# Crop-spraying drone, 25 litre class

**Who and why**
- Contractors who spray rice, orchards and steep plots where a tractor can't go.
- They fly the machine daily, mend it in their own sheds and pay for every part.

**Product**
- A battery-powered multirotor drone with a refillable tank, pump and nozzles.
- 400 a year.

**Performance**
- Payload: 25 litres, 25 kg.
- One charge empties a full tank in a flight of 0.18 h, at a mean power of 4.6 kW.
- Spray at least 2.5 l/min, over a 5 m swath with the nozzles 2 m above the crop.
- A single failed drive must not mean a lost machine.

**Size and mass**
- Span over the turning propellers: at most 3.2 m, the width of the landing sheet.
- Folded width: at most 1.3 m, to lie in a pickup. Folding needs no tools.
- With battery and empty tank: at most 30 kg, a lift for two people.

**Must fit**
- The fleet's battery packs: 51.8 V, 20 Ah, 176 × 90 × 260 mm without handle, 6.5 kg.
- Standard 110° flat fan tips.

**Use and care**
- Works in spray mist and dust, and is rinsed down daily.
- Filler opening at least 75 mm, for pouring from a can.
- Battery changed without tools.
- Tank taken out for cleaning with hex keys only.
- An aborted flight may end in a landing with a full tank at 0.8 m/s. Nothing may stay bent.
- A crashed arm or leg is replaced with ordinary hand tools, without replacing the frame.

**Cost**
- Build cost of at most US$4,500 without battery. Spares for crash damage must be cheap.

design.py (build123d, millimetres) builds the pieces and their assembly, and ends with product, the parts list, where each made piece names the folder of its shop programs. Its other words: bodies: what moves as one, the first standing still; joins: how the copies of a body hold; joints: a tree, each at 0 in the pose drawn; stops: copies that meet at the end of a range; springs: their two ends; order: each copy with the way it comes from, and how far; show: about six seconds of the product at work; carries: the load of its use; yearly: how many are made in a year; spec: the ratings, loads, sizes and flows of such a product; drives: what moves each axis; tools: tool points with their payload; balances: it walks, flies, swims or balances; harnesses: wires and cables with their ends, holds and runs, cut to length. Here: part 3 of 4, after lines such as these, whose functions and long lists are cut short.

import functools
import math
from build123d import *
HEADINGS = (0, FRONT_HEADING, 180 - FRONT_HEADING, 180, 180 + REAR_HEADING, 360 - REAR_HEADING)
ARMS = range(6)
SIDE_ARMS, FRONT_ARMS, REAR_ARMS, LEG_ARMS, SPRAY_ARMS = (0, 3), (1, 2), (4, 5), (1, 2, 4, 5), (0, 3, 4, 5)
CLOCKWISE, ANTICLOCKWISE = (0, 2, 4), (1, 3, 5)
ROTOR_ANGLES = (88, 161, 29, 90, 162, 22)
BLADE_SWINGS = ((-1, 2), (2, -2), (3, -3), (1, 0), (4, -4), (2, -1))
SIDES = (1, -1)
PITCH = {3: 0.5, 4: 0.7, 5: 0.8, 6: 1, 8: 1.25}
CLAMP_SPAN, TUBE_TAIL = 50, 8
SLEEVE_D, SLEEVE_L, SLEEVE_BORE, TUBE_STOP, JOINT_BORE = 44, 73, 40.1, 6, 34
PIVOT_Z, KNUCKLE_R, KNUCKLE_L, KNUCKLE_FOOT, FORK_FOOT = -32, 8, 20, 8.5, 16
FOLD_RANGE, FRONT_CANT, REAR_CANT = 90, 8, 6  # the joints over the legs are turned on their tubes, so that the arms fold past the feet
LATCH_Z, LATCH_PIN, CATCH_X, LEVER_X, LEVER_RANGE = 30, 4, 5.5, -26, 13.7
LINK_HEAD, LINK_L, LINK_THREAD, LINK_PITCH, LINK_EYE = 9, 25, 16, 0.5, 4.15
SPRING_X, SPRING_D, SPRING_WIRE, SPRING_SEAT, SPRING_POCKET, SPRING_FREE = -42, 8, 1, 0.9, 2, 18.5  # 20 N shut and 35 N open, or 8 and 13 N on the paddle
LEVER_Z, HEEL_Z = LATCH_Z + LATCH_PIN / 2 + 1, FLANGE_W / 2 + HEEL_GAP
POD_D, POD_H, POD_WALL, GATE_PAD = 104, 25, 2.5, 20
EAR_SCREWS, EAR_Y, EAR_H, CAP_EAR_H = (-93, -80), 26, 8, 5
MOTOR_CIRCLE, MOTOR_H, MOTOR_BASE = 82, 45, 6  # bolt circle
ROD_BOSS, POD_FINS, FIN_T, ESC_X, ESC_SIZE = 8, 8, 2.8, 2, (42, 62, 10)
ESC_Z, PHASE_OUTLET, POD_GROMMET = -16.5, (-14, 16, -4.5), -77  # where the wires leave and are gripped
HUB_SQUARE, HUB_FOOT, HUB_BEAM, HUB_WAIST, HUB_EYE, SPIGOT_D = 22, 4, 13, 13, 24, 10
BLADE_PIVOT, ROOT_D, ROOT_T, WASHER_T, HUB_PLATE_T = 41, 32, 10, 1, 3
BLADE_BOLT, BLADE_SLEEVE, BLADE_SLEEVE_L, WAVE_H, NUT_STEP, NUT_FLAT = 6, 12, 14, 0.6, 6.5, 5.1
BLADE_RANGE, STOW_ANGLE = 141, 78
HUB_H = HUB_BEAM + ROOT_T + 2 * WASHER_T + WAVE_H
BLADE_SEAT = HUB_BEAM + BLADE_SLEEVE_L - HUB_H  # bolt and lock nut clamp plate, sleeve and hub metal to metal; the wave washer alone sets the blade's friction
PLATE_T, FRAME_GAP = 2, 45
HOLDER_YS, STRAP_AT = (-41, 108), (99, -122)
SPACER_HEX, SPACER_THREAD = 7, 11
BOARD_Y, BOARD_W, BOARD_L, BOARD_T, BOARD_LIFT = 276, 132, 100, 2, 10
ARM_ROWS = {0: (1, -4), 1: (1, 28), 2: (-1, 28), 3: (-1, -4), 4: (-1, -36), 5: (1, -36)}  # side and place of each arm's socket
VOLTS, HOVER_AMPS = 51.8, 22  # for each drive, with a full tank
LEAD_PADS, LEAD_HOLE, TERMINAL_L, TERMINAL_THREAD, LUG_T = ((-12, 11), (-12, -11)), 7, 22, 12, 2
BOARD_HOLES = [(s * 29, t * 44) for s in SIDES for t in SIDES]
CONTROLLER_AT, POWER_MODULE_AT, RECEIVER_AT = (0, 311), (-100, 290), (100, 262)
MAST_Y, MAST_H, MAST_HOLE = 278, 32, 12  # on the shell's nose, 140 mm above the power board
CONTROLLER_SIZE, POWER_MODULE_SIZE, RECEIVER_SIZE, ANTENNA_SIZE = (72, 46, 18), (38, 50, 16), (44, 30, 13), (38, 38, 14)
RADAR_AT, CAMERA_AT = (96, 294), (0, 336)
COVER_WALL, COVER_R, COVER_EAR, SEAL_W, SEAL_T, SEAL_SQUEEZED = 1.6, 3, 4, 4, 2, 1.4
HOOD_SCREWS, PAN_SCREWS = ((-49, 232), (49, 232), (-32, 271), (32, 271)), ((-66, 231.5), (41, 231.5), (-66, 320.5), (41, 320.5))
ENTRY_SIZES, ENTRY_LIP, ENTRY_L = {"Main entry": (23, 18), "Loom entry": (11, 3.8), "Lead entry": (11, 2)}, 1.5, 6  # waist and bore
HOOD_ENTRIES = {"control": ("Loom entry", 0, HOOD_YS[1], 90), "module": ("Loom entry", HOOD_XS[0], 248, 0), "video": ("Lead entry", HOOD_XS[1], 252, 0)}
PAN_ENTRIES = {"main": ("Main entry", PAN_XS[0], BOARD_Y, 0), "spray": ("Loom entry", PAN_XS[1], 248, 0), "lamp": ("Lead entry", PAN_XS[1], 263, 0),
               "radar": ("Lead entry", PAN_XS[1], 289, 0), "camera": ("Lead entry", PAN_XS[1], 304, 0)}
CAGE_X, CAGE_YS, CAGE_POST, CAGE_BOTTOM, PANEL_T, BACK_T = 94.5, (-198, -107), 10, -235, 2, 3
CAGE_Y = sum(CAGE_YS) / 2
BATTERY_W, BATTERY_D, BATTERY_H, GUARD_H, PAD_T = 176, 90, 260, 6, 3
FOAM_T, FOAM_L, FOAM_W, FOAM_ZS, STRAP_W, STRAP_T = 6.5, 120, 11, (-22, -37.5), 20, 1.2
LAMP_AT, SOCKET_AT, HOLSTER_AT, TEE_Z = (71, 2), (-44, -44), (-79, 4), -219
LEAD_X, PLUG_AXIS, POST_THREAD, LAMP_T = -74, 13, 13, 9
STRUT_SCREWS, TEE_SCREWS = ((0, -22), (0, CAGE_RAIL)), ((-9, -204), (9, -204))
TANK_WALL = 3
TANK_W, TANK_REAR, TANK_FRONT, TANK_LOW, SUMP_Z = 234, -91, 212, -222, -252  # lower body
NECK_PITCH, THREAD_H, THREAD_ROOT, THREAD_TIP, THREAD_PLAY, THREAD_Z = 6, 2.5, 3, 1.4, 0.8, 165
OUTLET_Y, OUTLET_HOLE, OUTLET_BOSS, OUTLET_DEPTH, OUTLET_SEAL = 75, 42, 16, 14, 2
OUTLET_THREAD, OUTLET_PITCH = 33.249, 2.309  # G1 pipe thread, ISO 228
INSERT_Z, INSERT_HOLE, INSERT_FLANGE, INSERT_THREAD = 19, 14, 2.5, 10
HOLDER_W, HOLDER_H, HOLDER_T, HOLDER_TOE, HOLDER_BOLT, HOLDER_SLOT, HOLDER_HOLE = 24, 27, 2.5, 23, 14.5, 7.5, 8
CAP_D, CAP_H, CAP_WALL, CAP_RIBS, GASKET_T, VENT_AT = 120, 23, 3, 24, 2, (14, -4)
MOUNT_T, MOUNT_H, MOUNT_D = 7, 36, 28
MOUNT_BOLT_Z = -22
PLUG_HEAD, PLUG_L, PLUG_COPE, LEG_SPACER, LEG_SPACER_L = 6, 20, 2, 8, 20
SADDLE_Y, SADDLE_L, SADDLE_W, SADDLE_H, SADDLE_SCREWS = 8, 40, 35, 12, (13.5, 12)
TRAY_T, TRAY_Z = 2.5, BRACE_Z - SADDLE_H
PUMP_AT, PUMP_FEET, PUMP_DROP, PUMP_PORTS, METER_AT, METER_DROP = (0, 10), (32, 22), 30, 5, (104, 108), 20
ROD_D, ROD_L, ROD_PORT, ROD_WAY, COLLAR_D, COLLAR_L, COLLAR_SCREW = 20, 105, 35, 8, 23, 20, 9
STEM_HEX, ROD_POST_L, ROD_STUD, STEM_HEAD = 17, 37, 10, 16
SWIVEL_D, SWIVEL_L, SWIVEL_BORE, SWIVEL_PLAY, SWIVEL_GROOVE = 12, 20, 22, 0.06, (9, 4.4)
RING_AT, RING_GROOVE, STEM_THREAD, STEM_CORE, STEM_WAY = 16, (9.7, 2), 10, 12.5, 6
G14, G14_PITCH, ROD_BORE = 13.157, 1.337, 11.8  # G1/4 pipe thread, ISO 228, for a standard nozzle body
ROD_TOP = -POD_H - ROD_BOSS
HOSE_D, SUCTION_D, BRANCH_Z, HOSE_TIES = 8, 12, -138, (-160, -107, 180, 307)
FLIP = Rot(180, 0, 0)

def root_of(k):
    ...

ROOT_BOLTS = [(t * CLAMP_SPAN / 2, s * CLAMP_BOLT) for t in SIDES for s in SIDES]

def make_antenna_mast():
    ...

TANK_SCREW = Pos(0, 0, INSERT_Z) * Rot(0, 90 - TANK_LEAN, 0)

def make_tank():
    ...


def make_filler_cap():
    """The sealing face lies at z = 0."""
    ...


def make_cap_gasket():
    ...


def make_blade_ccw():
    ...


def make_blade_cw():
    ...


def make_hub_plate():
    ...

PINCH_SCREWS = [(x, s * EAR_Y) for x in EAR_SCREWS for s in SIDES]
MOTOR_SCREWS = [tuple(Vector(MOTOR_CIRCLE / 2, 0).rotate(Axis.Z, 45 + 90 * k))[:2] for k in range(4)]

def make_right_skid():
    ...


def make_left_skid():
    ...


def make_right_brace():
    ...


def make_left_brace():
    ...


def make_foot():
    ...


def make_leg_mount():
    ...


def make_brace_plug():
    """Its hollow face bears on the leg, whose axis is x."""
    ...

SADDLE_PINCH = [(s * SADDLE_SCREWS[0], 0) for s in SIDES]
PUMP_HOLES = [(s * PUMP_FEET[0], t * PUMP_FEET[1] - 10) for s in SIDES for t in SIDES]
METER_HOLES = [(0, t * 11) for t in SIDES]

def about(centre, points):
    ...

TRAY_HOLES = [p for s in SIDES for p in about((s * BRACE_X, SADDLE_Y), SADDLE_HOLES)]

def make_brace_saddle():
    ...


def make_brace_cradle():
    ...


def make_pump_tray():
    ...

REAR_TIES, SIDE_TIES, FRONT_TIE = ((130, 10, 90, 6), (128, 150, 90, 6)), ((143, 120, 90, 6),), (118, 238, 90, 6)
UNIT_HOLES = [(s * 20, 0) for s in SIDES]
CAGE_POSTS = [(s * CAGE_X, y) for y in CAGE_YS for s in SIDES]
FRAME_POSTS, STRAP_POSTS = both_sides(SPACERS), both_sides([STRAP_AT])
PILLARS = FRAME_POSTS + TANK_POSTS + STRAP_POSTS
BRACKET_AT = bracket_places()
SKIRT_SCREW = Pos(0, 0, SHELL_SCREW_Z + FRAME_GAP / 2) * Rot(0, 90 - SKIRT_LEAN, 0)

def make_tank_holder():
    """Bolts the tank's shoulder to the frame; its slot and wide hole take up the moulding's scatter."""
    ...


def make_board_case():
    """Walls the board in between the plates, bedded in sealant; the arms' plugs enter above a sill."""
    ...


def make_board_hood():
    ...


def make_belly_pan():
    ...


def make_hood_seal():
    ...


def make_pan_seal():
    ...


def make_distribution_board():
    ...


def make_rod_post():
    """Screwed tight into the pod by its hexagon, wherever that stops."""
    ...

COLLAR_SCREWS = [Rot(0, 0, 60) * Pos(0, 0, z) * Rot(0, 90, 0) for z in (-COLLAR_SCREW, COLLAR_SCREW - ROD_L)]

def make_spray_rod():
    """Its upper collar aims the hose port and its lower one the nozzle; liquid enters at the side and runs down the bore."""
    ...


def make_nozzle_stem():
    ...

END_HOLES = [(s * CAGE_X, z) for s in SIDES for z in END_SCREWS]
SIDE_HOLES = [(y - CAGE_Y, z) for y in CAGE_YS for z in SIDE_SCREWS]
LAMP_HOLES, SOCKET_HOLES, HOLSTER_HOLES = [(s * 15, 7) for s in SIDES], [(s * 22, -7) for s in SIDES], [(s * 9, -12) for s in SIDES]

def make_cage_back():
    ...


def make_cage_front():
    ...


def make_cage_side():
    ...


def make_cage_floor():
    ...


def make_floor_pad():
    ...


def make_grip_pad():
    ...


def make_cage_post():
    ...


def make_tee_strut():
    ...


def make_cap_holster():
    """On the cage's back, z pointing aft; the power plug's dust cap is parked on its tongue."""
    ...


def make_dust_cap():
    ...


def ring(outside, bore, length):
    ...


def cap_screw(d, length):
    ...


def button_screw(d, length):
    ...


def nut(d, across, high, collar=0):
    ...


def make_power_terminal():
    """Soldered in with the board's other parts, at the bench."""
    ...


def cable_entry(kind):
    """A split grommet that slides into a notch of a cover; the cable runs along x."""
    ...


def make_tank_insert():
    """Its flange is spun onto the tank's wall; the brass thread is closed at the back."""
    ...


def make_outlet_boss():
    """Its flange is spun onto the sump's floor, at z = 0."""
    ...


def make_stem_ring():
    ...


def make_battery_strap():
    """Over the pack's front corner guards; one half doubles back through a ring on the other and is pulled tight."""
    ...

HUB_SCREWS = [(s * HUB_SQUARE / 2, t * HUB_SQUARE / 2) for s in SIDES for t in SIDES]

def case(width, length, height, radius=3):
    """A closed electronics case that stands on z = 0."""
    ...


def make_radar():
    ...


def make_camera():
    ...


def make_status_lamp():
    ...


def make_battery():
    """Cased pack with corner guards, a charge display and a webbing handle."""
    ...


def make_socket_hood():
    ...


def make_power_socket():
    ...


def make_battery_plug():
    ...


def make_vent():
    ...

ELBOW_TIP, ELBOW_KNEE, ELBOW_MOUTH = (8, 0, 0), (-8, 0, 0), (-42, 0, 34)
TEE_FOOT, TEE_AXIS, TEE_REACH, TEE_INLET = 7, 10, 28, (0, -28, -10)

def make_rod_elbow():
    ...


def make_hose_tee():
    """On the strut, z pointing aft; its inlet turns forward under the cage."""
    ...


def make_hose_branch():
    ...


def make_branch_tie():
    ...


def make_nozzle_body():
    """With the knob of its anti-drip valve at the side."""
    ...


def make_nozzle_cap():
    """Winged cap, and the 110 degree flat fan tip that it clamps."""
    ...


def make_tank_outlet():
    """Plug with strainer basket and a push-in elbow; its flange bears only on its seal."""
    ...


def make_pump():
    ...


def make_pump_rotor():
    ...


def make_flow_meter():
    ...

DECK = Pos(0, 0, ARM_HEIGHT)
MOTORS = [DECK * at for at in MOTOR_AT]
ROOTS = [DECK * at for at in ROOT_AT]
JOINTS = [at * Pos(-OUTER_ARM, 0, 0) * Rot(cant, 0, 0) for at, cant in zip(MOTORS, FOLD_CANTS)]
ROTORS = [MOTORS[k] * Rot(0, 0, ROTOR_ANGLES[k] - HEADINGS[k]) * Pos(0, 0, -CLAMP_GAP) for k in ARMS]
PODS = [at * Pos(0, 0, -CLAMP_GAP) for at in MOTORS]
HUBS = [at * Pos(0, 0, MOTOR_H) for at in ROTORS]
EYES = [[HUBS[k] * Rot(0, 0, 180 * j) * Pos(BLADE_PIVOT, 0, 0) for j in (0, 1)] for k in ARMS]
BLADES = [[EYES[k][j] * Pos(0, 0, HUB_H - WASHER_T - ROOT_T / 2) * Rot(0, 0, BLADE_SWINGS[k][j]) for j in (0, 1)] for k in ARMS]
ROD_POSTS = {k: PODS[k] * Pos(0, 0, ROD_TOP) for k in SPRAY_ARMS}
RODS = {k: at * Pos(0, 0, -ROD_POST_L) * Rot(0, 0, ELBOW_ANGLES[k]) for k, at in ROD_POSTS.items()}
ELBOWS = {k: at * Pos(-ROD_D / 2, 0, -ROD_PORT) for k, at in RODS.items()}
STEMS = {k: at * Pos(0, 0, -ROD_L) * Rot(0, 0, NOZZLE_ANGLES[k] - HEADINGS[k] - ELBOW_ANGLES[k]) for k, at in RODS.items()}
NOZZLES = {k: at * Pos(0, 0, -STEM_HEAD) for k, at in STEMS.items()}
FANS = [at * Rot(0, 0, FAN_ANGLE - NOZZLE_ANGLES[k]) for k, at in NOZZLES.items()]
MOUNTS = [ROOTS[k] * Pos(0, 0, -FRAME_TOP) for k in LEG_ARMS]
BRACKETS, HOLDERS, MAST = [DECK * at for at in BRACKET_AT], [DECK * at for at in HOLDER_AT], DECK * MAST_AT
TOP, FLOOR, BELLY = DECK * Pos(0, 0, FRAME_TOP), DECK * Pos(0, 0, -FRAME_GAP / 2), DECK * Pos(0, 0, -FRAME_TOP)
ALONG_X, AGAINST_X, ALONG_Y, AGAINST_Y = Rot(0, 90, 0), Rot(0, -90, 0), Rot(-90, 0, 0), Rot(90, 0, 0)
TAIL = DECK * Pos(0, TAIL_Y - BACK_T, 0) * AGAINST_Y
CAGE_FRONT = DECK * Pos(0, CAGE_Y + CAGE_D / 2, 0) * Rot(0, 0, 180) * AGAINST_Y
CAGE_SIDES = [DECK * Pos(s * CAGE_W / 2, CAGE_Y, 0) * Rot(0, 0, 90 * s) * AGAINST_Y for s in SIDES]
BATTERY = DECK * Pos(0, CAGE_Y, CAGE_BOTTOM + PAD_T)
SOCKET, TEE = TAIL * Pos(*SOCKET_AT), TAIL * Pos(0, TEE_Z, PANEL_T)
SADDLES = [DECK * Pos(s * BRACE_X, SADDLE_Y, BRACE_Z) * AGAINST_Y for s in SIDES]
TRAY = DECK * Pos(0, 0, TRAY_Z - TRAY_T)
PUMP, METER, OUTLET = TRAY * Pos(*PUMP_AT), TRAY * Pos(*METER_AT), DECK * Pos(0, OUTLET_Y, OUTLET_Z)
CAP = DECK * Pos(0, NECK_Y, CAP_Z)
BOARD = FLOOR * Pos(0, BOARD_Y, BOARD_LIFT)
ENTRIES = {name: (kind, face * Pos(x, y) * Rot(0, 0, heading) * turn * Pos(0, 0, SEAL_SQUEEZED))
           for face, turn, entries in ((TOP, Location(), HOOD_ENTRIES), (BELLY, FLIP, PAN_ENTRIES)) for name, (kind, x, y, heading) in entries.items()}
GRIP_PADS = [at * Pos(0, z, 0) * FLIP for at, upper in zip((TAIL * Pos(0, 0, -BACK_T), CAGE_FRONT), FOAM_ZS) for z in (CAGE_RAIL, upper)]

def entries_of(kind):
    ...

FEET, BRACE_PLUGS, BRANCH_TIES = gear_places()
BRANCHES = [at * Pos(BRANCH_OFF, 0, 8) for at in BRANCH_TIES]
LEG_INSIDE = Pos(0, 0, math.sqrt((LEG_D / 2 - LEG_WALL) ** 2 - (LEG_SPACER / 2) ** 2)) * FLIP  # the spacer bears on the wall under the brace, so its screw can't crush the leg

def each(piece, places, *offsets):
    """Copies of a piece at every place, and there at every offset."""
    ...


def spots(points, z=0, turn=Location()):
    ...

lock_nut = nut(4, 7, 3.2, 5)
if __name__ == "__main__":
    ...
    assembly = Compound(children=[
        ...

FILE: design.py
        *each(make_hub_plate(), HUBS, Pos(0, 0, HUB_H)),  # Hub plate
        *each(button_screw(4, 12), HUBS, Pos(0, 0, HUB_H + HUB_PLATE_T)),  # Plate screw
        *each(button_screw(BLADE_BOLT, 30), sum(EYES, []), Pos(0, 0, HUB_H + HUB_PLATE_T)),  # Blade bolt
        *each(nut(BLADE_BOLT, 10, 5.2, 7), sum(EYES, []), Pos(0, 0, NUT_STEP) * Rot(0, 0, 30) * FLIP),  # Blade nut
        *each(ring(HUB_EYE, BLADE_SLEEVE + 0.4, WAVE_H), sum(EYES, []), Pos(0, 0, HUB_BEAM)),  # Wave washer
        *each(ring(BLADE_SLEEVE, BLADE_BOLT + 0.1, BLADE_SLEEVE_L), sum(EYES, []), Pos(0, 0, HUB_BEAM - BLADE_SEAT)),  # Blade sleeve
        *each(ring(HUB_EYE, BLADE_SLEEVE + 0.4, WASHER_T), sum(EYES, []), Pos(0, 0, HUB_BEAM + WAVE_H), Pos(0, 0, HUB_H - WASHER_T)),  # Friction washer
        *each(make_blade_cw(), [at for k in CLOCKWISE for at in BLADES[k]]),  # Blade CW
        *each(make_blade_ccw(), [at for k in ANTICLOCKWISE for at in BLADES[k]]),  # Blade CCW

        *each(make_leg_mount(), MOUNTS),  # Leg mount
        *each(cap_screw(4, 18), MOUNTS, *spots(ROOT_BOLTS, -MOUNT_T, FLIP)),  # Mount screw
        DECK * make_right_skid(),  # Right skid-1
        DECK * make_left_skid(),  # Left skid-1
        *each(cap_screw(4, 35), MOUNTS, Pos(MOUNT_D / 2, 0, MOUNT_BOLT_Z) * ALONG_X),  # Leg bolt
        *each(lock_nut, MOUNTS, Pos(-MOUNT_D / 2, 0, MOUNT_BOLT_Z) * AGAINST_X),  # Leg nut
        *each(make_foot(), FEET),  # Foot
        DECK * make_right_brace(),  # Right brace-1
        DECK * make_left_brace(),  # Left brace-1
        *each(make_brace_plug(), BRACE_PLUGS),  # Brace plug
        *each(ring(LEG_SPACER, 5.3, LEG_SPACER_L), BRACE_PLUGS, LEG_INSIDE),  # Leg spacer
        *each(button_screw(5, 35), BRACE_PLUGS, LEG_INSIDE * Pos(0, 0, LEG_SPACER_L)),  # Brace screw
        *each(make_brace_saddle(), SADDLES),  # Brace saddle
        *each(make_brace_cradle(), SADDLES, FLIP),  # Brace cradle
        *each(cap_screw(3, 20), SADDLES, *[Pos(x, SADDLE_H, z) * ALONG_Y for x, z in SADDLE_PINCH]),  # Saddle screw
        TRAY * make_pump_tray(),  # Pump tray-1
        *each(button_screw(3, 12), [TRAY], *spots(TRAY_HOLES, 0, FLIP)),  # Tray screw

        *each(make_cage_post(), [DECK], *spots(CAGE_POSTS)),  # Cage post
        *each(cap_screw(4, 10), [TOP], *spots(CAGE_POSTS)),  # Cage bolt
        TAIL * Pos(0, 0, -BACK_T) * make_cage_back(),  # Cage back-1
        CAGE_FRONT * make_cage_front(),  # Cage front-1
        *each(make_cage_side(), CAGE_SIDES),  # Cage side
        DECK * Pos(0, CAGE_Y, CAGE_BOTTOM - PANEL_T) * make_cage_floor(),  # Cage floor-1
        *each(button_screw(3, 8), [TAIL, CAGE_FRONT * Pos(0, 0, PANEL_T)], *spots(END_HOLES)),  # Panel screw
        *each(button_screw(3, 8), CAGE_SIDES, *spots(SIDE_HOLES, PANEL_T)),  # Panel screw
        *each(button_screw(4, 12), [DECK], *spots(CAGE_POSTS, CAGE_BOTTOM - PANEL_T, FLIP)),  # Floor screw
        BATTERY * Pos(0, 0, -PAD_T) * make_floor_pad(),  # Floor pad-1
        *each(make_grip_pad(), GRIP_PADS),  # Grip pad
        BATTERY * make_battery(),  # Battery-1
        TOP * Pos(0, STRAP_AT[1]) * make_battery_strap(),  # Battery strap-1
        *each(ring(9, 4.3, 0.8), [TOP], *spots(STRAP_POSTS, STRAP_T)),  # Strap washer
        *each(button_screw(4, 12), [TOP], *spots(STRAP_POSTS, STRAP_T + 0.8)),  # Strap screw
        SOCKET * make_socket_hood(),  # Socket hood-1
        SOCKET * make_power_socket(),  # Power socket-1
        SOCKET * make_battery_plug(),  # Battery plug-1
        *each(button_screw(3, 8), [SOCKET], *spots(SOCKET_HOLES, 5)),  # Socket screw
        TAIL * Pos(*HOLSTER_AT) * make_cap_holster(),  # Cap holster-1
        TAIL * Pos(*HOLSTER_AT, 10.5) * ALONG_Y * make_dust_cap(),  # Dust cap-1
        *each(button_screw(3, 6), [TAIL], *spots(about(HOLSTER_AT, HOLSTER_HOLES), 3)),  # Holster screw
        TAIL * Pos(*LAMP_AT) * make_status_lamp(),  # Status lamp-1
        *each(button_screw(3, 12), [TAIL], *spots(about(LAMP_AT, LAMP_HOLES), LAMP_T)),  # Lamp screw

        DECK * make_tank(),  # Tank-1
        *each(make_tank_insert(), HOLDERS, TANK_SCREW),  # Tank insert
        *each(make_tank_holder(), HOLDERS),  # Tank holder
        *each(ring(9, 4.3, 0.8), HOLDERS, Pos(HOLDER_BOLT, 0, HOLDER_T)),  # Holder washer
        *each(cap_screw(4, 14), HOLDERS, Pos(HOLDER_BOLT, 0, HOLDER_T + 0.8)),  # Holder bolt
        *each(ring(12, 6.4, 1.6), HOLDERS, TANK_SCREW * Pos(0, 0, HOLDER_T)),  # Tank washer
        *each(button_screw(6, 12), HOLDERS, TANK_SCREW * Pos(0, 0, HOLDER_T + 1.6)),  # Tank screw
        DECK * Pos(0, OUTLET_Y, SUMP_Z) * make_outlet_boss(),  # Outlet boss-1
        OUTLET * Pos(0, 0, -0.1 * OUTLET_SEAL) * ring(46, 33.5, OUTLET_SEAL),  # Outlet seal-1
        CAP * make_filler_cap(),  # Filler cap-1
        CAP * Pos(0, 0, -GASKET_T) * make_cap_gasket(),  # Cap gasket-1
        CAP * Pos(*VENT_AT, CAP_WALL) * make_vent(),  # Vent-1
        OUTLET * make_tank_outlet(),  # Tank outlet-1
        PUMP * make_pump(),  # Pump-1
        PUMP * Pos(0, 0, -PUMP_DROP) * AGAINST_Y * make_pump_rotor(),  # Pump rotor-1
        *each(button_screw(4, 10), [PUMP], *spots(PUMP_HOLES, TRAY_T)),  # Pump screw
        METER * make_flow_meter(),  # Flow meter-1
        *each(button_screw(3, 8), [METER], *spots(METER_HOLES, TRAY_T)),  # Meter screw
        TAIL * make_tee_strut(),  # Tee strut-1
        *each(button_screw(3, 5), [TAIL], *spots(STRUT_SCREWS, PANEL_T)),  # Strut screw
        TEE * make_hose_tee(),  # Hose tee-1
        *each(button_screw(3, 12), [TAIL], *spots(TEE_SCREWS, PANEL_T + TEE_FOOT)),  # Tee screw
        *each(make_hose_branch(), BRANCHES),  # Hose branch
        *each(make_branch_tie(), BRANCH_TIES),  # Branch tie
        *each(make_rod_post(), ROD_POSTS.values()),  # Rod post
        *each(make_spray_rod(), RODS.values()),  # Spray rod
        *each(cap_screw(4, 8), RODS.values(), *[at * Pos(0, 0, SWIVEL_GROOVE[0] / 2 + 8) for at in COLLAR_SCREWS]),  # Collar screw
        *each(make_nozzle_stem(), STEMS.values()),  # Nozzle stem
        *each(make_stem_ring(), STEMS.values(), Pos(0, 0, RING_AT)),  # Stem ring
        *each(make_rod_elbow(), ELBOWS.values()),  # Rod elbow
        *each(make_nozzle_body(), NOZZLES.values()),  # Nozzle body
        *each(make_nozzle_cap(), FANS),  # Nozzle cap

        BOARD * make_distribution_board(),  # Distribution board-1
        *each(nut(3, 5.5, BOARD_LIFT), [BOARD], *spots(BOARD_HOLES, -BOARD_LIFT)),  # Board pillar
        *each(button_screw(3, 6), [BOARD], *spots(BOARD_HOLES, -BOARD_LIFT - PLATE_T, FLIP), *spots(BOARD_HOLES, BOARD_T)),  # Board screw
        *each(make_power_terminal(), [BOARD], *spots(LEAD_PADS)),  # Power terminal
        *each(button_screw(6, 12), [BOARD], *spots(LEAD_PADS, -TERMINAL_L - LUG_T, FLIP)),  # Terminal screw
        FLOOR * Pos(0, BOARD_Y) * make_board_case(),  # Board case-1
        TOP * make_board_hood(),  # Board hood-1
        TOP * make_hood_seal(),  # Hood seal-1
        BELLY * make_belly_pan(),  # Belly pan-1
        BELLY * Pos(0, 0, -SEAL_T) * make_pan_seal(),  # Pan seal-1
        *each(button_screw(3, 8), [TOP], *spots(HOOD_SCREWS, COVER_EAR)),  # Hood screw
        *each(button_screw(3, 8), [BELLY], *spots(PAN_SCREWS, -COVER_EAR, FLIP)),  # Pan screw
        *each(cable_entry("Main entry"), entries_of("Main entry").values()),  # Main entry
        *each(cable_entry("Loom entry"), entries_of("Loom entry").values()),  # Loom entry
        *each(cable_entry("Lead entry"), entries_of("Lead entry").values()),  # Lead entry
        TOP * Pos(*CONTROLLER_AT) * case(*CONTROLLER_SIZE),  # Flight controller-1
        TOP * Pos(*POWER_MODULE_AT) * case(*POWER_MODULE_SIZE),  # Power module-1
        TOP * Pos(*RECEIVER_AT) * case(*RECEIVER_SIZE),  # Receiver-1
        MAST * make_antenna_mast(),  # Antenna mast-1
        MAST * Pos(0, 0, MAST_H) * case(*ANTENNA_SIZE, 16),  # Satellite antenna-1
        BELLY * Pos(*RADAR_AT) * FLIP * make_radar(),  # Ground radar-1
        BELLY * Pos(*CAMERA_AT) * make_camera(),  # Camera-1
        *each(button_screw(3, 8), [FLOOR], *spots(about(RADAR_AT, UNIT_HOLES) + about(CAMERA_AT, UNIT_HOLES))),  # Sensor screw
    ])


# ================================================================ Product
def point(place, x=0, y=0, z=0):
    return [round(v, 3) for v in (place * Pos(x, y, z)).position]


def way(place, x=0, y=0, z=0):
    return [round(v, 6) for v in ((place * Pos(x, y, z)).position - place.position).normalized()]


def copies(name, count, group=0):
    return [f"{name}-{group * count + n + 1}" for n in range(count)]


def tubes_of(k):
    """The inner and the outer tube of an arm."""
    names = {SIDE_ARMS: ("Inner tube", "Outer tube"), FRONT_ARMS: ("Front tube", "Front outer tube"), REAR_ARMS: ("Rear tube", "Rear outer tube")}
    return [f"{name}-{pair.index(k) + 1}" for pair in names if k in pair for name in names[pair]]


def entry_copy(name):
    kind = ENTRIES[name][0]
    return f"{kind}-{list(entries_of(kind)).index(name) + 1}"


def blades_of(k):
    return copies("Blade CW" if k in CLOCKWISE else "Blade CCW", 2, k // 2)


def thread(d, start, end, male=False, pitch=None):
    return {"male": male, "d": d, "pitch": pitch or PITCH[d], "from": list(start), "to": list(end)}


def taps(d, points, z0, z1):
    return [thread(d, (x, y, z0), (x, y, z1)) for x, y in points]


def made(name, material, finish, **more):
    return {name: {"folder": name.lower().replace(" ", "_"), "material": material, "finish": finish, **more}}


def unit(name, sold_as, material, finish, grams, **more):
    return {name: {"bought": sold_as, "material": material, "finish": finish, "grams": grams, **more}}


def standard(sold_as, *names, finish="stainless steel"):
    return {name: {"bought": sold_as, "finish": finish} for name in names}


ALU, HARD_ALU, CAST_ALU, STAINLESS, HARD_STAINLESS = "aluminium 6061-T6", "aluminium 7075-T6", "aluminium A380", "stainless steel 304", "stainless steel 420"
BLACK, ANODISED, GREY, PLASTIC, RUBBER, DARK_STEEL = "#17171a paint", "#17171a anodised", "#6c6c70 anodised", "black plastic", "black rubber", "blackened steel"
MOTOR = "brushless outrunner motor 9616, 100 KV, 14S, 4 kW peak, shaft 12 in two sealed 6001 bearings"
BLADE, BLADE_BLACK = "folding propeller blade 34.7 inch for the 9616 drive, carbon-filled nylon, 4300 rpm, sold in balanced pairs", "#1d1d20 plastic"
PUMP_UNIT = "brushless outrunner motor 44 to 60 V 60 W with controller, on a diaphragm pump 5 L/min 5 bar, brass inserts"
KEY_PIN = "grooved pin 3 x 8, ISO 8745, stainless"
NOZZLE = "spray nozzle G1/4 with EPDM seal, strainer, anti-drip valve, winged cap and 110-02 flat fan tip"
INLET = "anti-spark power socket, 2 poles and 2 signal pins, 8 mm contacts, 150 A 80 V, 300 A peak, with panel hood"
SPACER_TOP = thread(4, (0, 0, FRAME_GAP), (0, 0, FRAME_GAP - SPACER_THREAD))

# Screws without a lock nut have a nylon locking patch, and the rod posts go in with threadlocker; all are listed plain
pieces = {
    **made("Bottom plate", HARD_ALU, ANODISED), **made("Top plate", HARD_ALU, ANODISED), **made("Lower clamp", CAST_ALU, BLACK), **made("Upper clamp", CAST_ALU, BLACK),
    **made("Shell", "ASA", "#e2d21c plastic"),
    **made("Shell bracket", "aluminium 5052-H32", ANODISED), **made("Tank holder", "aluminium 5052-H32", ANODISED), **made("Antenna mast", "PA12", PLASTIC),
    **made("Board case", "PA12", PLASTIC), **made("Board hood", "PA12", PLASTIC), **made("Belly pan", "PA12", PLASTIC), **made("Hood seal", "foam", RUBBER), **made("Pan seal", "foam", RUBBER),
    **made("Inner tube", HARD_ALU, ANODISED), **made("Front tube", HARD_ALU, ANODISED), **made("Rear tube", HARD_ALU, ANODISED),
    **made("Outer tube", HARD_ALU, ANODISED), **made("Front outer tube", HARD_ALU, ANODISED), **made("Rear outer tube", HARD_ALU, ANODISED),
    **made("Joint fork", ALU, GREY), **made("Joint lug", ALU, GREY), **made("Latch lever", HARD_ALU, GREY), **made("Latch spring", STAINLESS, "stainless steel"),
    **made("Latch link", STAINLESS, "stainless steel", threads=[thread(4, (0, 0, LINK_L - LINK_THREAD), (0, 0, LINK_L), True, LINK_PITCH)]),
    **made("Motor pod", CAST_ALU, BLACK, threads=[thread(8, (0, 0, ROD_TOP), (0, 0, POD_WALL - POD_H)), *taps(4, PINCH_SCREWS, 0, -EAR_H)]), **made("Pod cap", CAST_ALU, BLACK),
    **made("Pod gasket", "rubber EPDM", RUBBER), **made("Hub", HARD_ALU, ANODISED), **made("Hub plate", HARD_ALU, ANODISED),
    **made("Leg mount", ALU, ANODISED), **made("Right skid", ALU, ANODISED), **made("Left skid", ALU, ANODISED), **made("Foot", "rubber EPDM", RUBBER),
    **made("Right brace", ALU, ANODISED), **made("Left brace", ALU, ANODISED), **made("Brace plug", ALU, ANODISED),
    **made("Brace saddle", ALU, ANODISED), **made("Brace cradle", ALU, ANODISED), **made("Pump tray", ALU, ANODISED),
    **made("Cage post", ALU, ANODISED), **made("Cage back", ALU, ANODISED), **made("Cage front", ALU, ANODISED), **made("Cage side", ALU, ANODISED), **made("Cage floor", ALU, ANODISED),
    **made("Floor pad", "rubber EPDM", RUBBER), **made("Grip pad", "foam", RUBBER), **made("Tee strut", ALU, ANODISED),
    **made("Cap holster", "PA12", PLASTIC), **made("Dust cap", "silicone", "#e08a28 plastic"),
    **made("Tank", "HDPE", "#dcdcd4 plastic"),
    **made("Filler cap", "PP", "#1565c0 plastic"), **made("Cap gasket", "rubber EPDM", RUBBER),
    **made("Rod post", HARD_ALU, ANODISED, threads=[thread(8, (0, 0, ROD_STUD), (0, 0, 2), True)]),
    **made("Nozzle stem", ALU, ANODISED, threads=[thread(G14, (0, 0, -STEM_HEAD), (0, 0, STEM_THREAD - STEM_HEAD), False, G14_PITCH)]),
    **made("Spray rod", ALU, ANODISED, threads=[thread(8, (-ROD_D / 2, 0, -ROD_PORT), (0, 0, -ROD_PORT), False, 1)]),
    **made("Distribution board", "FR4", PLASTIC),

    **unit("Motor stator", MOTOR, "aluminium", BLACK, 480, threads=taps(4, MOTOR_SCREWS, 0, MOTOR_BASE - 1)),
    **unit("Motor rotor", MOTOR, "aluminium", BLACK, 270, threads=taps(4, HUB_SCREWS, MOTOR_H, MOTOR_H - 7.4)),
    **unit("Blade CW", f"{BLADE}, clockwise", "PA6", BLADE_BLACK, 88), **unit("Blade CCW", f"{BLADE}, anticlockwise", "PA6", BLADE_BLACK, 88),
    **unit("Speed controller", "potted field-oriented speed controller 80 A, 120 A peak, 6 to 14S", "aluminium", BLACK, 70),
    **unit("Battery", "lithium polymer battery pack 14S 51.8 V 20 Ah 25C in a hard case, with protection board, fuse, thermistor and a current gauge on CAN", "ABS", "#d5d6d8 plastic", 6500),
    **unit("Socket hood", INLET, "PA6", PLASTIC, 12), **unit("Power socket", INLET, "PA6", "#e08a28 plastic", 25),
    **unit("Battery plug", "anti-spark power plug, 2 poles and 2 signal pins, 8 mm contacts, 150 A 80 V, 300 A peak", "PA6", PLASTIC, 35),
    **unit("Status lamp", "status lamp module, RGB LED, CAN, 5 V 0.5 W", "PC", PLASTIC, 12),
    **unit("Flight controller", "crop spraying flight controller with gyroscopes, accelerometers and barometer, 5 V 3 W", "aluminium", BLACK, 87),
    **unit("Power module", "power module, 60 V in, 5 V 5 A out, with voltage sensing", "aluminium", BLACK, 41),
    **unit("Receiver", "2.4 GHz control and video receiver with built-in aerials, 5 V 2 W", "ABS", PLASTIC, 20),
    **unit("Satellite antenna", "satellite positioning antenna with compass, sealed, CAN, 5 V 0.5 W", "ABS", PLASTIC, 35),
    **unit("Ground radar", "24 GHz ground radar, sealed, CAN, 5 V 1.5 W", "ABS", PLASTIC, 60, threads=taps(3, UNIT_HOLES, 0, 8)),
    **unit("Camera", "pilot's camera with two lamps, sealed, 5 V 2 W", "ABS", PLASTIC, 50, threads=taps(3, UNIT_HOLES, 0, -8)),
    **unit("Pump", PUMP_UNIT, "PA6-GF30", PLASTIC, 270, threads=taps(4, PUMP_HOLES, 0, -8)), **unit("Pump rotor", PUMP_UNIT, "aluminium", BLACK, 70),
    **unit("Flow meter", "turbine flow meter 0.3 to 6 L/min, 5 V, push-in ports 12, brass inserts", "acetal (POM)", "white plastic", 35, threads=taps(3, METER_HOLES, 0, -8)),
    **unit("Tank outlet", "tank outlet G1 with strainer and swivelling push-in elbow 12", "PP", PLASTIC, 32, threads=[thread(OUTLET_THREAD, (0, 0, 0), (0, 0, OUTLET_DEPTH), True, OUTLET_PITCH)]),
    **unit("Outlet boss", "spin-weld tank fitting G1, raised", "HDPE", "white plastic", 22, threads=[thread(OUTLET_THREAD, (0, 0, -OUTLET_BOSS), (0, 0, TANK_WALL), False, OUTLET_PITCH)]),
    **unit("Outlet seal", "flat sealing washer 33.5 x 46 x 2, EPDM", "rubber EPDM", RUBBER, 2),
    **unit("Tank insert", "spin-weld tank boss with a blind brass M6 thread", "HDPE", "white plastic", 6, threads=taps(6, [(0, 0)], 0, -INSERT_THREAD)),
    **unit("Battery strap", "hook-and-loop cinch strap, 20 mm polyester webbing, with ring and two eyelets", "fabric", "#3a3a3c fabric", 10, flexible=True),
    **unit("Power terminal", "solder-in power terminal M6, 22 high, tinned brass, 250 A", "brass", "nickel", 21, threads=taps(6, [(0, 0)], -TERMINAL_L, TERMINAL_THREAD - TERMINAL_L)),
    **unit("Main entry", "split slide-in cable grommet for 18 to 19 mm", "rubber EPDM", RUBBER, 2.6),
    **unit("Loom entry", "split slide-in cable grommet for 4 to 5 mm", "rubber EPDM", RUBBER, 1), **unit("Lead entry", "split slide-in cable grommet for 2 to 3 mm", "rubber EPDM", RUBBER, 1),
    **unit("Vent", "push-in tank breather valve for an 8 mm hole", "silicone", "light grey plastic", 2),
    **unit("Hose tee", "push-in tee 8 with elbow inlet and mounting foot, 10 bar", "acetal (POM)", PLASTIC, 22),
    **unit("Hose branch", "push-in Y fitting 8, 10 bar", "acetal (POM)", PLASTIC, 13),
    **unit("Branch tie", "cable tie 3.6 x 200, nylon, 180 N", "PA6", PLASTIC, 0.8, flexible=True),
    **unit("Rod elbow", "push-in elbow 45 degrees, M8 x 1 taper with thread sealant, 8 mm tube, swivelling, 10 bar", "acetal (POM)", PLASTIC, 10, threads=[thread(8, (0, 0, 0), ELBOW_TIP, True, 1)]),
    **unit("Nozzle body", NOZZLE, "acetal (POM)", PLASTIC, 32, threads=[thread(G14, (0, 0, 0), (0, 0, 9), True, G14_PITCH)]), **unit("Nozzle cap", NOZZLE, "acetal (POM)", "#0f6b45 plastic", 9),
    **unit("Fold pin", "shoulder screw 6 x 30, M5, ISO 7379, class 12.9, black zinc flake", "alloy steel 42CrMo4", DARK_STEEL, 10.4, threads=[thread(5, (0, 0, -2.4), (0, 0, -9.5), True)]),
    **unit("Fold bush", "flanged composite bush 6 x 8 x 8, flange 12, bronze backed, PTFE lined", "phosphor bronze", "bronze", 2),
    **unit("Catch pin", "centre grooved pin 4 x 30, ISO 8742, stainless", STAINLESS, "stainless steel", 2.9),
    **unit("Lever pin", "coiled pin 4 x 36, heavy, ISO 8748, stainless", HARD_STAINLESS, "stainless steel", 2.6),
    **unit("Clamp dowel", "hollow dowel 4.2 x 6 x 8, hardened stainless", HARD_STAINLESS, "stainless steel", 0.9),
    **unit("Blade sleeve", "ground spacer sleeve 6.1 x 12 x 14, hardened stainless", HARD_STAINLESS, "stainless steel", 9),
    **unit("Wave washer", "wave spring washer 12.4 x 24 x 0.35, three waves, stainless, 0.9 high when free, 150 N at 0.6", "stainless spring steel 301", "stainless steel", 0.9),
    **unit("Root pin", KEY_PIN, STAINLESS, "stainless steel", 0.4), **unit("Pod pin", KEY_PIN, STAINLESS, "stainless steel", 0.4),
    **unit("Leg spacer", "aluminium round spacer 5.3 x 8 x 20", "aluminium", BLACK, 1.5),
    **unit("Sleeve rivet", "blind rivet 4 x 6, dome, aluminium, grip 1 to 3", "aluminium", "aluminium", 0.4, set=True),
    **unit("Root grommet", "split rubber cable plug for a 38 mm bore", "rubber EPDM", RUBBER, 6), **unit("Pod grommet", "split rubber cable plug for a 38 mm bore", "rubber EPDM", RUBBER, 6),
    **unit("Friction washer", "nylon washer 12.4 x 24 x 1", "PA6", PLASTIC, 0.4),
    **unit("Frame spacer", "hexagon standoff M4 x 45, female both ends, aluminium", "aluminium", BLACK, 4.5, threads=[SPACER_TOP, thread(4, (0, 0, 0), (0, 0, SPACER_THREAD))]),
    **unit("Cage spacer", "hexagon standoff M4 x 45, male and female, stainless", STAINLESS, "stainless steel", 15, threads=[SPACER_TOP, thread(4, (0, 0, 0), (0, 0, -SPACER_THREAD), True)]),
    **unit("Board pillar", "threaded hexagon pillar M3, 10 long, 5.5 across flats, brass", "brass", "nickel", 1.7, threads=[thread(3, (0, 0, 0), (0, 0, BOARD_LIFT))]),
    **standard("ISO4762 M4x35", "Root bolt", "Leg bolt"), **standard("ISO4762 M4x14", "Holder bolt"), **standard("ISO7089 M4", "Holder washer", "Strap washer"),
    **standard("ISO4762 M4x8", "Collar screw", finish=DARK_STEEL), **standard("ISO4762 M3x12", "Sleeve screw", finish=DARK_STEEL),
    **standard("ISO7380 M6x12", "Tank screw", "Terminal screw"), **standard("ISO7089 M6", "Tank washer"), **standard("ISO7040 M6", "Blade nut", finish=DARK_STEEL),
    "Stem ring": {"bought": "ORING 9x1.5", "material": "rubber FKM", "finish": RUBBER},
    **standard("ISO4762 M4x18", "Mount screw"), **standard("ISO4762 M3x20", "Saddle screw"), **standard("ISO4762 M4x12", "Pinch screw"), **standard("ISO4762 M4x10", "Hub screw", "Spacer bolt", "Cage bolt"),
    **standard("ISO10511 M4", "Leg nut"), **standard("ISO7040 M5", "Fold nut"), **standard("ISO7089 M5", "Fold washer"), **standard("ISO4035 M4x0.5", "Link nut"),
    **standard("CLINCH M4", "Clinch nut"),
    **standard("ISO7380 M6x30", "Blade bolt", finish=DARK_STEEL), **standard("ISO7380 M5x35", "Brace screw", finish=DARK_STEEL),
    **standard("ISO7380 M4x30", "Motor screw"), **standard("ISO7380 M4x12", "Plate screw", "Floor screw", "Strap screw", finish=DARK_STEEL), **standard("ISO7380 M4x10", "Pump screw", "Clamp screw", "Spacer screw"),
    **standard("ISO7380 M4x6", "Bracket screw", "Shell screw"), **standard("ISO7380 M3x12", "Lamp screw", "Tee screw", "Tray screw"),
    **standard("ISO7380 M3x8", "Panel screw", "Socket screw", "Meter screw", "Sensor screw", "Hood screw", "Pan screw", finish=DARK_STEEL),
    **standard("ISO7380 M3x6", "Holster screw", "Board screw", finish=DARK_STEEL), **standard("ISO7380 M3x5", "Strut screw", finish=DARK_STEEL),
}

# ---- What moves, and what holds together
UP, DOWN, AFT, FORE = [0, 0, 1], [0, 0, -1], [0, -1, 0], [0, 1, 0]
bodies = {"frame": ["Bottom plate-1"], "cap": ["Filler cap-1", "Cap gasket-1", "Vent-1"], "pump rotor": ["Pump rotor-1"]}
joints = [{"name": "filler cap", "type": "screw", "on": "frame", "moves": "cap", "at": point(CAP), "axis": UP, "pitch": NECK_PITCH, "range": [0, 720], "comes_out": True},
          {"name": "pump", "type": "hinge", "on": "frame", "moves": "pump rotor", "at": point(PUMP, 0, -35, -PUMP_DROP), "axis": FORE}]
drives = [{"joint": "pump", "by": ["Pump-1", "Pump rotor-1"], "rated": 0.16, "peak": 0.35, "speed": 18000}]
joins = [["Cap gasket-1", "Filler cap-1", "press"], ["Vent-1", "Filler cap-1", "snap"], ["Dust cap-1", "Cap holster-1", "press"],
         ["Battery plug-1", "Power socket-1", "press"], ["Power socket-1", "Socket hood-1", "press"],  # the plug is gripped by its sprung contacts and the hood clips on
         *[[f"Clinch nut-{i + 1}", f"Shell bracket-{i // 2 + 1}", "press"] for i in range(8)],
         ["Floor pad-1", "Cage floor-1", "glue"], *[[pad, panel, "glue"] for i, panel in enumerate(("Cage back-1", "Cage front-1")) for pad in copies("Grip pad", 2, i)],
         ["Battery strap-1", "Battery-1", "tie"], *[[boss, "Tank-1", "weld"] for boss in ("Outlet boss-1", *copies("Tank insert", 4))],
         *[[terminal, "Distribution board-1", "solder"] for terminal in copies("Power terminal", 2)],
         ["Board case-1", "Bottom plate-1", "glue"], ["Pan seal-1", "Bottom plate-1", "glue"], ["Hood seal-1", "Top plate-1", "glue"],
         ["Antenna mast-1", "Shell-1", "glue"], ["Satellite antenna-1", "Antenna mast-1", "glue"],
         *[[f"{name}-1", "Top plate-1", "glue"] for name in ("Flight controller", "Power module", "Receiver")]]  # on double-sided foam tape
for i, hand in enumerate(("Right", "Left")):
    joins += [[plug, f"{hand} brace-1", "glue"] for plug in copies("Brace plug", 2, i)] + [[foot, f"{hand} skid-1", "press"] for foot in copies("Foot", 2, i)]
    joins += [[f"Brace {half}-{i + 1}", f"{hand} brace-1", "clamp"] for half in ("saddle", "cradle")]
    joins += [[f"Branch tie-{i + 1}", other, "tie"] for other in (f"{hand} skid-1", f"Hose branch-{i + 1}")]
SPRAY_KIT = {"Rod post": 1, "Spray rod": 1, "Collar screw": 2, "Nozzle stem": 1, "Stem ring": 1, "Rod elbow": 1, "Nozzle body": 1, "Nozzle cap": 1}
stops, springs, stowed = [], [], {}
for k in ARMS:
    n, joint, rivets, washers = k + 1, JOINTS[k], copies("Sleeve rivet", 4, k), copies("Friction washer", 4, k)
    inner, outer = tubes_of(k)
    spray = [copy for name, count in SPRAY_KIT.items() for copy in copies(name, count, SPRAY_ARMS.index(k))] if k in SPRAY_ARMS else []
    bodies[f"lever {n}"] = [f"Latch lever-{n}", f"Lever pin-{n}"]
    bodies[f"arm {n}"] = [*[f"{name}-{n}" for name in ("Joint lug", "Catch pin", "Pod grommet", "Motor pod", "Pod pin", "Pod gasket", "Pod cap", "Speed controller", "Motor stator")],
                          outer, *rivets[2:], *copies("Sleeve screw", 2, 2 * k + 1), *copies("Fold bush", 2, k), *copies("Pinch screw", 4, k), *copies("Motor screw", 4, k), *spray]
    bodies[f"rotor {n}"] = [*[f"{name}-{n}" for name in ("Motor rotor", "Hub", "Hub plate", "Plate screw")], *copies("Hub screw", 4, k), *washers,
                            *[copy for name in ("Blade bolt", "Blade nut", "Blade sleeve", "Wave washer") for copy in copies(name, 2, k)]]
    joins += [[f"Joint fork-{n}", inner, "clamp"], [f"Joint lug-{n}", outer, "clamp"], [f"Speed controller-{n}", f"Motor pod-{n}", "glue"],
              [f"Root grommet-{n}", inner, "press"], [f"Pod grommet-{n}", outer, "press"], [f"Root pin-{n}", f"Lower clamp-{n}", "press"], [f"Pod pin-{n}", f"Motor pod-{n}", "press"],
              [f"Catch pin-{n}", f"Joint lug-{n}", "press"], [f"Lever pin-{n}", f"Latch lever-{n}", "press"], *[[bush, f"Joint lug-{n}", "press"] for bush in copies("Fold bush", 2, k)],
              [f"Motor pod-{n}", outer, "clamp"], [f"Pod cap-{n}", outer, "clamp"], *[[f"{half} clamp-{n}", inner, "clamp"] for half in ("Lower", "Upper")]]
    swung = {}
    for j, name in enumerate((f"blade {n}a", f"blade {n}b")):
        inward = (HEADINGS[k] - ROTOR_ANGLES[k] - 180 * j) % 360 - 180
        swung[name] = math.copysign(STOW_ANGLE, inward) - BLADE_SWINGS[k][j]
        bodies[name] = [blades_of(k)[j]]
        joints.append({"name": name, "type": "hinge", "on": f"rotor {n}", "moves": name, "at": point(BLADES[k][j]), "axis": UP,
                       "range": [s * BLADE_RANGE - BLADE_SWINGS[k][j] for s in (-1, 1)], "holds_by": [washers[2 * j], blades_of(k)[j]]})
    stowed |= swung
    joints[-2:-2] = [
        {"name": f"latch {n}", "type": "hinge", "on": "frame", "moves": f"lever {n}", "at": point(joint, LEVER_X, 0, LATCH_Z), "axis": way(joint, y=-1), "range": [0, LEVER_RANGE]},
        {"name": f"fold {n}", "type": "hinge", "on": "frame", "moves": f"arm {n}", "at": point(joint, z=PIVOT_Z), "axis": way(joint, y=1), "range": [0, FOLD_RANGE],
         "after": {f"latch {n}": LEVER_RANGE, **swung}, "holds_by": [f"Latch lever-{n}", f"Catch pin-{n}"]},
        {"name": f"rotor {n}", "type": "hinge", "on": f"arm {n}", "moves": f"rotor {n}", "at": point(ROTORS[k], z=20), "axis": DOWN if k in CLOCKWISE else UP}]
    drives.append({"joint": f"rotor {n}", "by": [f"Motor stator-{n}", f"Motor rotor-{n}"], "rated": 3.8, "peak": 8, "speed": 25800})
    stops += [{"joint": f"fold {n}", "at": at, "between": [f"Joint lug-{n}", f"Joint fork-{n}"]} for at in (0, FOLD_RANGE)]
    stops += [{"joint": f"latch {n}", "at": at, "between": [f"Latch lever-{n}", f"{other}-{n}"]} for at, other in ((0, "Catch pin"), (LEVER_RANGE, "Joint fork"))]
    springs.append({"copy": f"Latch spring-{n}", "from": ["frame", point(joint, SPRING_X, 0, SLEEVE_D / 2 - SPRING_SEAT)], "to": [f"lever {n}", point(joint, SPRING_X, 0, LEVER_Z + SPRING_POCKET)]})


# ---- Order of assembly
def put(names, source=UP, travel=30):
    return {"put": [names] if isinstance(names, str) else names, "from": source, "travel": travel}


def arm_steps(k):
    n, at, rivets, bushes, screws = k + 1, JOINTS[k], copies("Sleeve rivet", 4, k), copies("Fold bush", 2, k), copies("Sleeve screw", 4, k)
    out, back, left, right, above = way(at, 1), way(at, -1), way(at, y=1), way(at, y=-1), way(at, z=1)
    outer = [{"put": [f"Joint lug-{n}"]}, put(bushes[0], left), put(bushes[1], right), put(f"Catch pin-{n}", left, 45),
             put(tubes_of(k)[1], out, 80), put(screws[2:], left), put(rivets[2], left), put(rivets[3], right)]
    whole = [{"put": [f"Joint fork-{n}"]}, put(tubes_of(k)[0], back, 80), put(screws[:2], left), put(rivets[0], left), put(rivets[1], right),
             put(f"@link {n}", back), put(f"@outer arm {n}", out), put(f"Fold pin-{n}", left, 55), put(f"Fold washer-{n}", right), put(f"Fold nut-{n}", right),
             put(f"Latch spring-{n}", above), put(f"Latch lever-{n}", above), put(f"Lever pin-{n}", left, 50)]
    link = [{"put": [f"Latch link-{n}"]}, put(f"Link nut-{n}", out)]
    return [*[{"group": f"{name} {n}", "steps": steps} for name, steps in (("outer arm", outer), ("link", link), ("whole arm", whole))], put(f"@whole arm {n}", UP, 80)]


def pod_steps(k):
    """The controller's lead is drawn through the open tubes; then the split grommets go round it, and the cap goes on."""
    n, at = k + 1, MOTORS[k]
    pod = [{"put": [f"Motor pod-{n}"]}, put(f"Pod pin-{n}", DOWN), put(f"Speed controller-{n}", UP, 60)]
    return [{"group": f"pod {n}", "steps": pod}, put(f"@pod {n}", DOWN), {"put": [f"Pod grommet-{n}"], "path": [[29 * v for v in way(at, 1)], [0, 0, 40]]},
            put(f"Root grommet-{n}", way(at, -1), 15), put(f"Pod gasket-{n}"), put(f"Pod cap-{n}"), put(copies("Pinch screw", 4, k))]


def propeller_steps(k):
    """Built and balanced at the bench, from one matched pair of blades."""
    n, washers = k + 1, copies("Friction washer", 4, k)
    steps = [{"put": [f"Hub-{n}"]}, put(copies("Blade sleeve", 2, k)), put(copies("Wave washer", 2, k)), put(washers[0::2]), put(blades_of(k)), put(washers[1::2]),
             put(f"Hub plate-{n}"), put(f"Plate screw-{n}"), put(copies("Blade nut", 2, k), DOWN), put(copies("Blade bolt", 2, k), UP, 40)]
    return [{"group": f"propeller {n}", "steps": steps}, put(f"@propeller {n}")]


def spray_steps(i, k):
    n, (upper, lower), side = i + 1, copies("Collar screw", 2, i), way(RODS[k] * COLLAR_SCREWS[0], z=1)
    nozzle = [{"put": [f"Nozzle stem-{n}"]}, put(f"Stem ring-{n}"), put([f"Nozzle body-{n}", f"Nozzle cap-{n}"], DOWN)]
    return [put(f"Rod post-{n}", DOWN), put(f"Spray rod-{n}", DOWN), put(upper, side), put(f"Rod elbow-{n}", way(ELBOWS[k], -1), 12),
            {"group": f"nozzle {n}", "steps": nozzle}, put(f"@nozzle {n}", DOWN), put(lower, side)]


def gear_steps(i, hand):
    plugs, places = copies("Brace plug", 2, i), BRACE_PLUGS[2 * i:2 * i + 2]
    return [{"group": f"{hand} skid", "steps": [{"put": [f"{hand} skid-1"]}, *[{"put": [foot], "along": f"{hand} skid-1"} for foot in copies("Foot", 2, i)]]}, put(f"@{hand} skid", DOWN, 60),
            {"group": f"{hand} brace", "steps": [{"put": [f"{hand} brace-1"]}, *[put(plug, way(at, z=-1)) for plug, at in zip(plugs, places)]]}, put(f"@{hand} brace", [-SIDES[i], 0, 0], 60),
            *[put(copy, way(at, z=-1), 45) for name in ("Leg spacer", "Brace screw") for copy, at in zip(copies(name, 2, i), places)]]


def bracket_steps(i):
    toe, wall = copies("Clinch nut", 2, i)
    return [{"group": f"bracket {i + 1}", "steps": [{"put": [f"Shell bracket-{i + 1}"]}, put(toe), put(wall, way(BRACKETS[i] * SKIRT_SCREW, z=-1))]}, put(f"@bracket {i + 1}")]


root_bolts = copies("Root bolt", 36)
order = [
    {"put": ["Bottom plate-1"]}, put(copies("Board pillar", 4)), put(copies("Board screw", 4), DOWN), *[step for i in range(4) for step in bracket_steps(i)], put(copies("Bracket screw", 4), DOWN),
    put(copies("Frame spacer", len(PILLARS))), put(copies("Spacer screw", len(PILLARS)), DOWN), put(["Ground radar-1", "Camera-1", "Pan seal-1"], DOWN), put(copies("Sensor screw", 4)),
    {"group": "board", "steps": [{"put": ["Distribution board-1"]}, put(copies("Power terminal", 2), DOWN)]}, put("@board"), put(copies("Board screw", 4, 1)), put("Board case-1", UP, 60),
    *[step for k in ARMS for step in ({"group": f"clamp {k + 1}", "steps": [{"put": [f"Lower clamp-{k + 1}"]}, put(f"Root pin-{k + 1}", DOWN)]}, put(f"@clamp {k + 1}", UP, 60))],
    put(copies("Clamp dowel", 12)), put(copies("Clamp screw", 8), DOWN), put(copies("Leg mount", 4), DOWN), put(copies("Mount screw", 16), DOWN),
    *[step for k in ARMS for step in arm_steps(k)], put(copies("Upper clamp", 6)), put(root_bolts[:12], UP, 45),
    *[step for k in ARMS for step in pod_steps(k)], put(copies("Cage post", 4), DOWN), put(copies("Cage spacer", 4)),
    put("Top plate-1"), put(root_bolts[12:] + copies("Spacer bolt", len(FRAME_POSTS)) + copies("Cage bolt", 4), UP, 45),
    *gear_steps(0, "Right"), *gear_steps(1, "Left"),
    *[put(f"{name}-{i + 1}", way(at, s), travel) for i, at in enumerate(MOUNTS) for name, s, travel in (("Leg bolt", 1, 45), ("Leg nut", -1, 15))],
    put("Cage floor-1", DOWN, 10), put(copies("Floor screw", 4), DOWN, 20), put("Floor pad-1", UP, 280),
    put("Cage back-1", AFT), put("Cage front-1", FORE), put("Cage side-1", [1, 0, 0], 15), put("Cage side-2", [-1, 0, 0], 15),
    *[put(copies("Panel screw", 4, i), source, 15) for i, source in enumerate((AFT, FORE, [1, 0, 0], [-1, 0, 0]))], put(copies("Grip pad", 2), FORE), put(copies("Grip pad", 2, 1), AFT),
    put(["Socket hood-1", "Power socket-1"], AFT), put(["Cap holster-1", "Status lamp-1", "Tee strut-1"], AFT), put("Hose tee-1", AFT),
    put([name for kind in ("Socket screw", "Holster screw", "Lamp screw", "Strut screw", "Tee screw") for name in copies(kind, 2)], AFT), put("Dust cap-1", UP, 40),
    put(copies("Terminal screw", 2), DOWN), put(["Flight controller-1", "Power module-1", "Receiver-1", "Hood seal-1"]),
    put([*map(entry_copy, HOOD_ENTRIES)]), put("Board hood-1"), put(copies("Hood screw", 4)),
    {"group": "pump tray", "steps": [{"put": ["Pump tray-1"]}, put(["Pump-1", "Pump rotor-1"], DOWN), put("Flow meter-1", DOWN), put(copies("Pump screw", 4) + copies("Meter screw", 2))]},
    put(copies("Brace saddle", 2)), put(copies("Brace cradle", 2), DOWN), put(copies("Saddle screw", 4)), put("@pump tray", DOWN), put(copies("Tray screw", 8), DOWN),
    put([*map(entry_copy, PAN_ENTRIES)], DOWN), put("Belly pan-1", DOWN, 50), put(copies("Pan screw", 4), DOWN),
    {"group": "tank", "steps": [{"put": ["Tank-1"]}, *[put(f"Tank insert-{i + 1}", way(at * TANK_SCREW, z=1)) for i, at in enumerate(HOLDERS)],
                                put("Outlet boss-1", DOWN), put("Outlet seal-1", DOWN), put("Tank outlet-1", DOWN, 90)]}, put("@tank", UP, 380),
    put(copies("Tank holder", 4)), put(copies("Holder washer", 4)), put(copies("Holder bolt", 4)),
    *[put(f"{name}-{i + 1}", way(at * TANK_SCREW, z=1)) for i, at in enumerate(HOLDERS) for name in ("Tank washer", "Tank screw")],
    *[put(f"Hose branch-{i + 1}", way(at, 1)) for i, at in enumerate(BRANCHES)], {"put": copies("Branch tie", 2), "in_place": "tied"},
    *[put([f"Motor stator-{k + 1}", f"Motor rotor-{k + 1}"]) for k in ARMS], put(copies("Motor screw", 24), DOWN, 40),
    *[step for i, k in enumerate(SPRAY_ARMS) for step in spray_steps(i, k)],
    {"group": "shell", "steps": [{"put": ["Shell-1"]}, put("Antenna mast-1", way(MAST, z=1)), put("Satellite antenna-1")]},
    put("@shell", UP, 240), *[put(f"Shell screw-{i + 1}", way(at * SKIRT_SCREW, z=1)) for i, at in enumerate(BRACKET_AT)],
    {"group": "cap", "steps": [{"put": ["Filler cap-1"]}, put("Cap gasket-1", DOWN), put("Vent-1")]}, {**put("@cap"), "lead": NECK_PITCH, "at": point(CAP)},
    *[step for k in ARMS for step in propeller_steps(k)], put(copies("Hub screw", 24)),
    put("Battery-1", UP, 340), put("Battery strap-1"), put(copies("Strap washer", 2)), put(copies("Strap screw", 2)), put("Battery plug-1", UP, 20)]

# ---- Wiring and hoses
# VBAT   51.8 V, 133 A hovering with a full tank: battery, its lead and plug (the isolator), main lead, the two terminals of J1 on the distribution board
#        The pack's gauge reports current and charge over CAN (the plug's signal pins, J17); by it the flight controller holds the sum of the drives to 300 A and corrects the compass
# VPUMP  51.8 V, 1.2 A: VBAT through fuse F2 (5 A) to J4.  VAUX  51.8 V, 0.3 A: VBAT through fuse F1 (3 A) to J2 and the power module
# +5V    2 A: power module to the flight controller, from there to receiver and antenna, and through J3 to meter, lamp and radar
# CAM5V  0.4 A: receiver, through J10 and J9, to the camera
# Rotor motors 1 to 6: each its speed controller, by the phase wires; the arm lead brings VBAT (J11 to J16, 22 A, 80 A peak) and the pulse (J21 to J26)
# Pump motor: its own controller, by the spray loom (J4, J5).  Flow meter: spray loom (J6, JST XH).  Lamp (J7) and radar (J8): CAN bus.  Camera: J9 (JST PH)
# The flight controller's inputs and outputs reach the board by the control loom (J3). The drives are stopped by radio, through the receiver.
def end(copy, by, place, at, out, row=(0, 1, 0), **more):
    return {"on": copy, "by": by, "at": point(place, *at), "out": way(place, *out), "row": way(place, *row), **more}


def on_board(ref, **more):
    return {"board": "Distribution board-1", "ref": ref, **more}


def tie(copy, face, bridge, lift, side=1):
    x, y, heading, _ = bridge
    return {"tie": copy, "at": point(face, side * x, y, lift), "along": way(Rot(0, 0, 90 + side * (heading - 90)), 1)}


def entry(name):
    kind, at = ENTRIES[name]
    return {"by": entry_copy(name), "at": point(at, z=ENTRY_SIZES[kind][0] / 2), "along": way(at, 1)}


def via(*points, side=1):
    return [point(DECK, side * x, y, z) for x, y, z in points]


COLOURS = {"GND": "black", "+5V": "red", "CAM5V": "red", "VBAT": "red", "VAUX": "red", "VPUMP": "red", "CANL": "blue", "VIDEO": "yellow", "FLOW": "yellow"}
CAN = ("+5V", "CANH", "CANL", "GND")
CONTROL = ("PWM5", "PWM4", "PWM3", "PUMP", "FLOW", *CAN, "PWM2", "PWM1", "PWM6")
VIDEO = ("CAM5V", "VIDEO", "GND")
X, Y, Z = Vector(1, 0, 0), Vector(0, 1, 0), Vector(0, 0, 1)


def wires(a, b, nets, amps, size="AWG26"):
    """Pin to pin; the red and black ones carry the current."""
    colours = [COLOURS.get(net, "white") for net in nets]
    return [[net, f"{a}.{n}", f"{b}.{n}", f"{size} {colour}", amps if colour in ("red", "black") else 0.01] for n, (net, colour) in enumerate(zip(nets, colours), 1)]


def lead(name, after, a, b, route, nets, amps, size="AWG26", cover="twisted", **holds):
    return {"name": name, "after": after, "ends": {"a": a, "b": b}, "holds": holds, "runs": [{"via": ["a", *route, "b"], "cover": cover}], "wires": wires("a", "b", nets, amps, size)}


def hose(name, a, b, route, d=HOSE_D, **holds):
    return {"name": name, "after": "Collar screw-8", "ends": {"a": port(*a), "b": port(*b)}, "holds": holds, "runs": [["a", *route, "b"]],
            "cables": [{"kind": f"clear PU hose {d}x{round(d * 2 / 3)}", "d": d, "from": "a", "to": "b"}]}


def port(copy, place, at, out):
    return {"on": copy, "by": "fitting", "at": point(place, *at), "out": way(place, *out)}


def arm_lead(k):
    """Inside the tubes, with slack for the fold, and along the tank to the board."""
    n, (side, row) = k + 1, ARM_ROWS[k]
    if k in FRONT_ARMS:
        ties = [tie("Top plate-1", TOP, FRONT_TIE, -PLATE_T - 5, side)]
        route = [110, *via((138, 184, 5), (114, 200, 13), side=side), "t1", 54]
    elif k in SIDE_ARMS:
        ties = [tie("Bottom plate-1", FLOOR, bridge, 5, side) for bridge in SIDE_TIES]
        route = [141, *via((130, 26, -1), (138, 80, -12), side=side), "t1", 142, *via((132, 205, -16), side=side)]
    else:
        ties = [tie("Bottom plate-1", FLOOR, bridge, 5, side) for bridge in REAR_TIES]
        route = [116, "t1", 141, "t2", 76]
    breakout = {"at": point(BOARD, side * 113, row - 20, 10), "along": way(BOARD, -side * 0.3, 1)}
    grips = {"pod": (f"Pod grommet-{n}", point(MOTORS[k], POD_GROMMET - 4)), "root": (f"Root grommet-{n}", point(ROOTS[k], 4 - CLAMP_SPAN / 2 - TUBE_TAIL))}
    marked = {"keyed": f"sleeve marked {n}, and cut to length"}
    return {"name": f"Arm lead {n}", "after": f"@pod {n}",
            "ends": {"esc": end(f"Speed controller-{n}", "lead", PODS[k], (ESC_X - ESC_SIZE[0] / 2, 0, ESC_Z), -X), "power": on_board(f"J{10 + n}", **marked), "pulse": on_board(f"J{20 + n}", **marked)},
            "holds": {**{name: {"by": copy, "at": at, "along": way(MOTORS[k], 1)} for name, (copy, at) in grips.items()}, **{f"t{i}": t for i, t in enumerate(ties, 1)}, "y": breakout},
            "runs": [{"via": ["esc", 67, "pod", root_of(k) - 10, "root", *route, "y"], "cover": "braid"}, ["y", 35, "power"], ["y", 75, point(BOARD, side * 98, row + 15, 8), "pulse"]],
            "wires": [*wires("esc", "power", ("GND", "VBAT"), HOVER_AMPS, "AWG12 silicone"), [f"PWM{n}", "esc.3", "pulse.1", "AWG26 white", 0.01], ["GND", "esc.4", "pulse.2", "AWG26 black", 0.01]]}
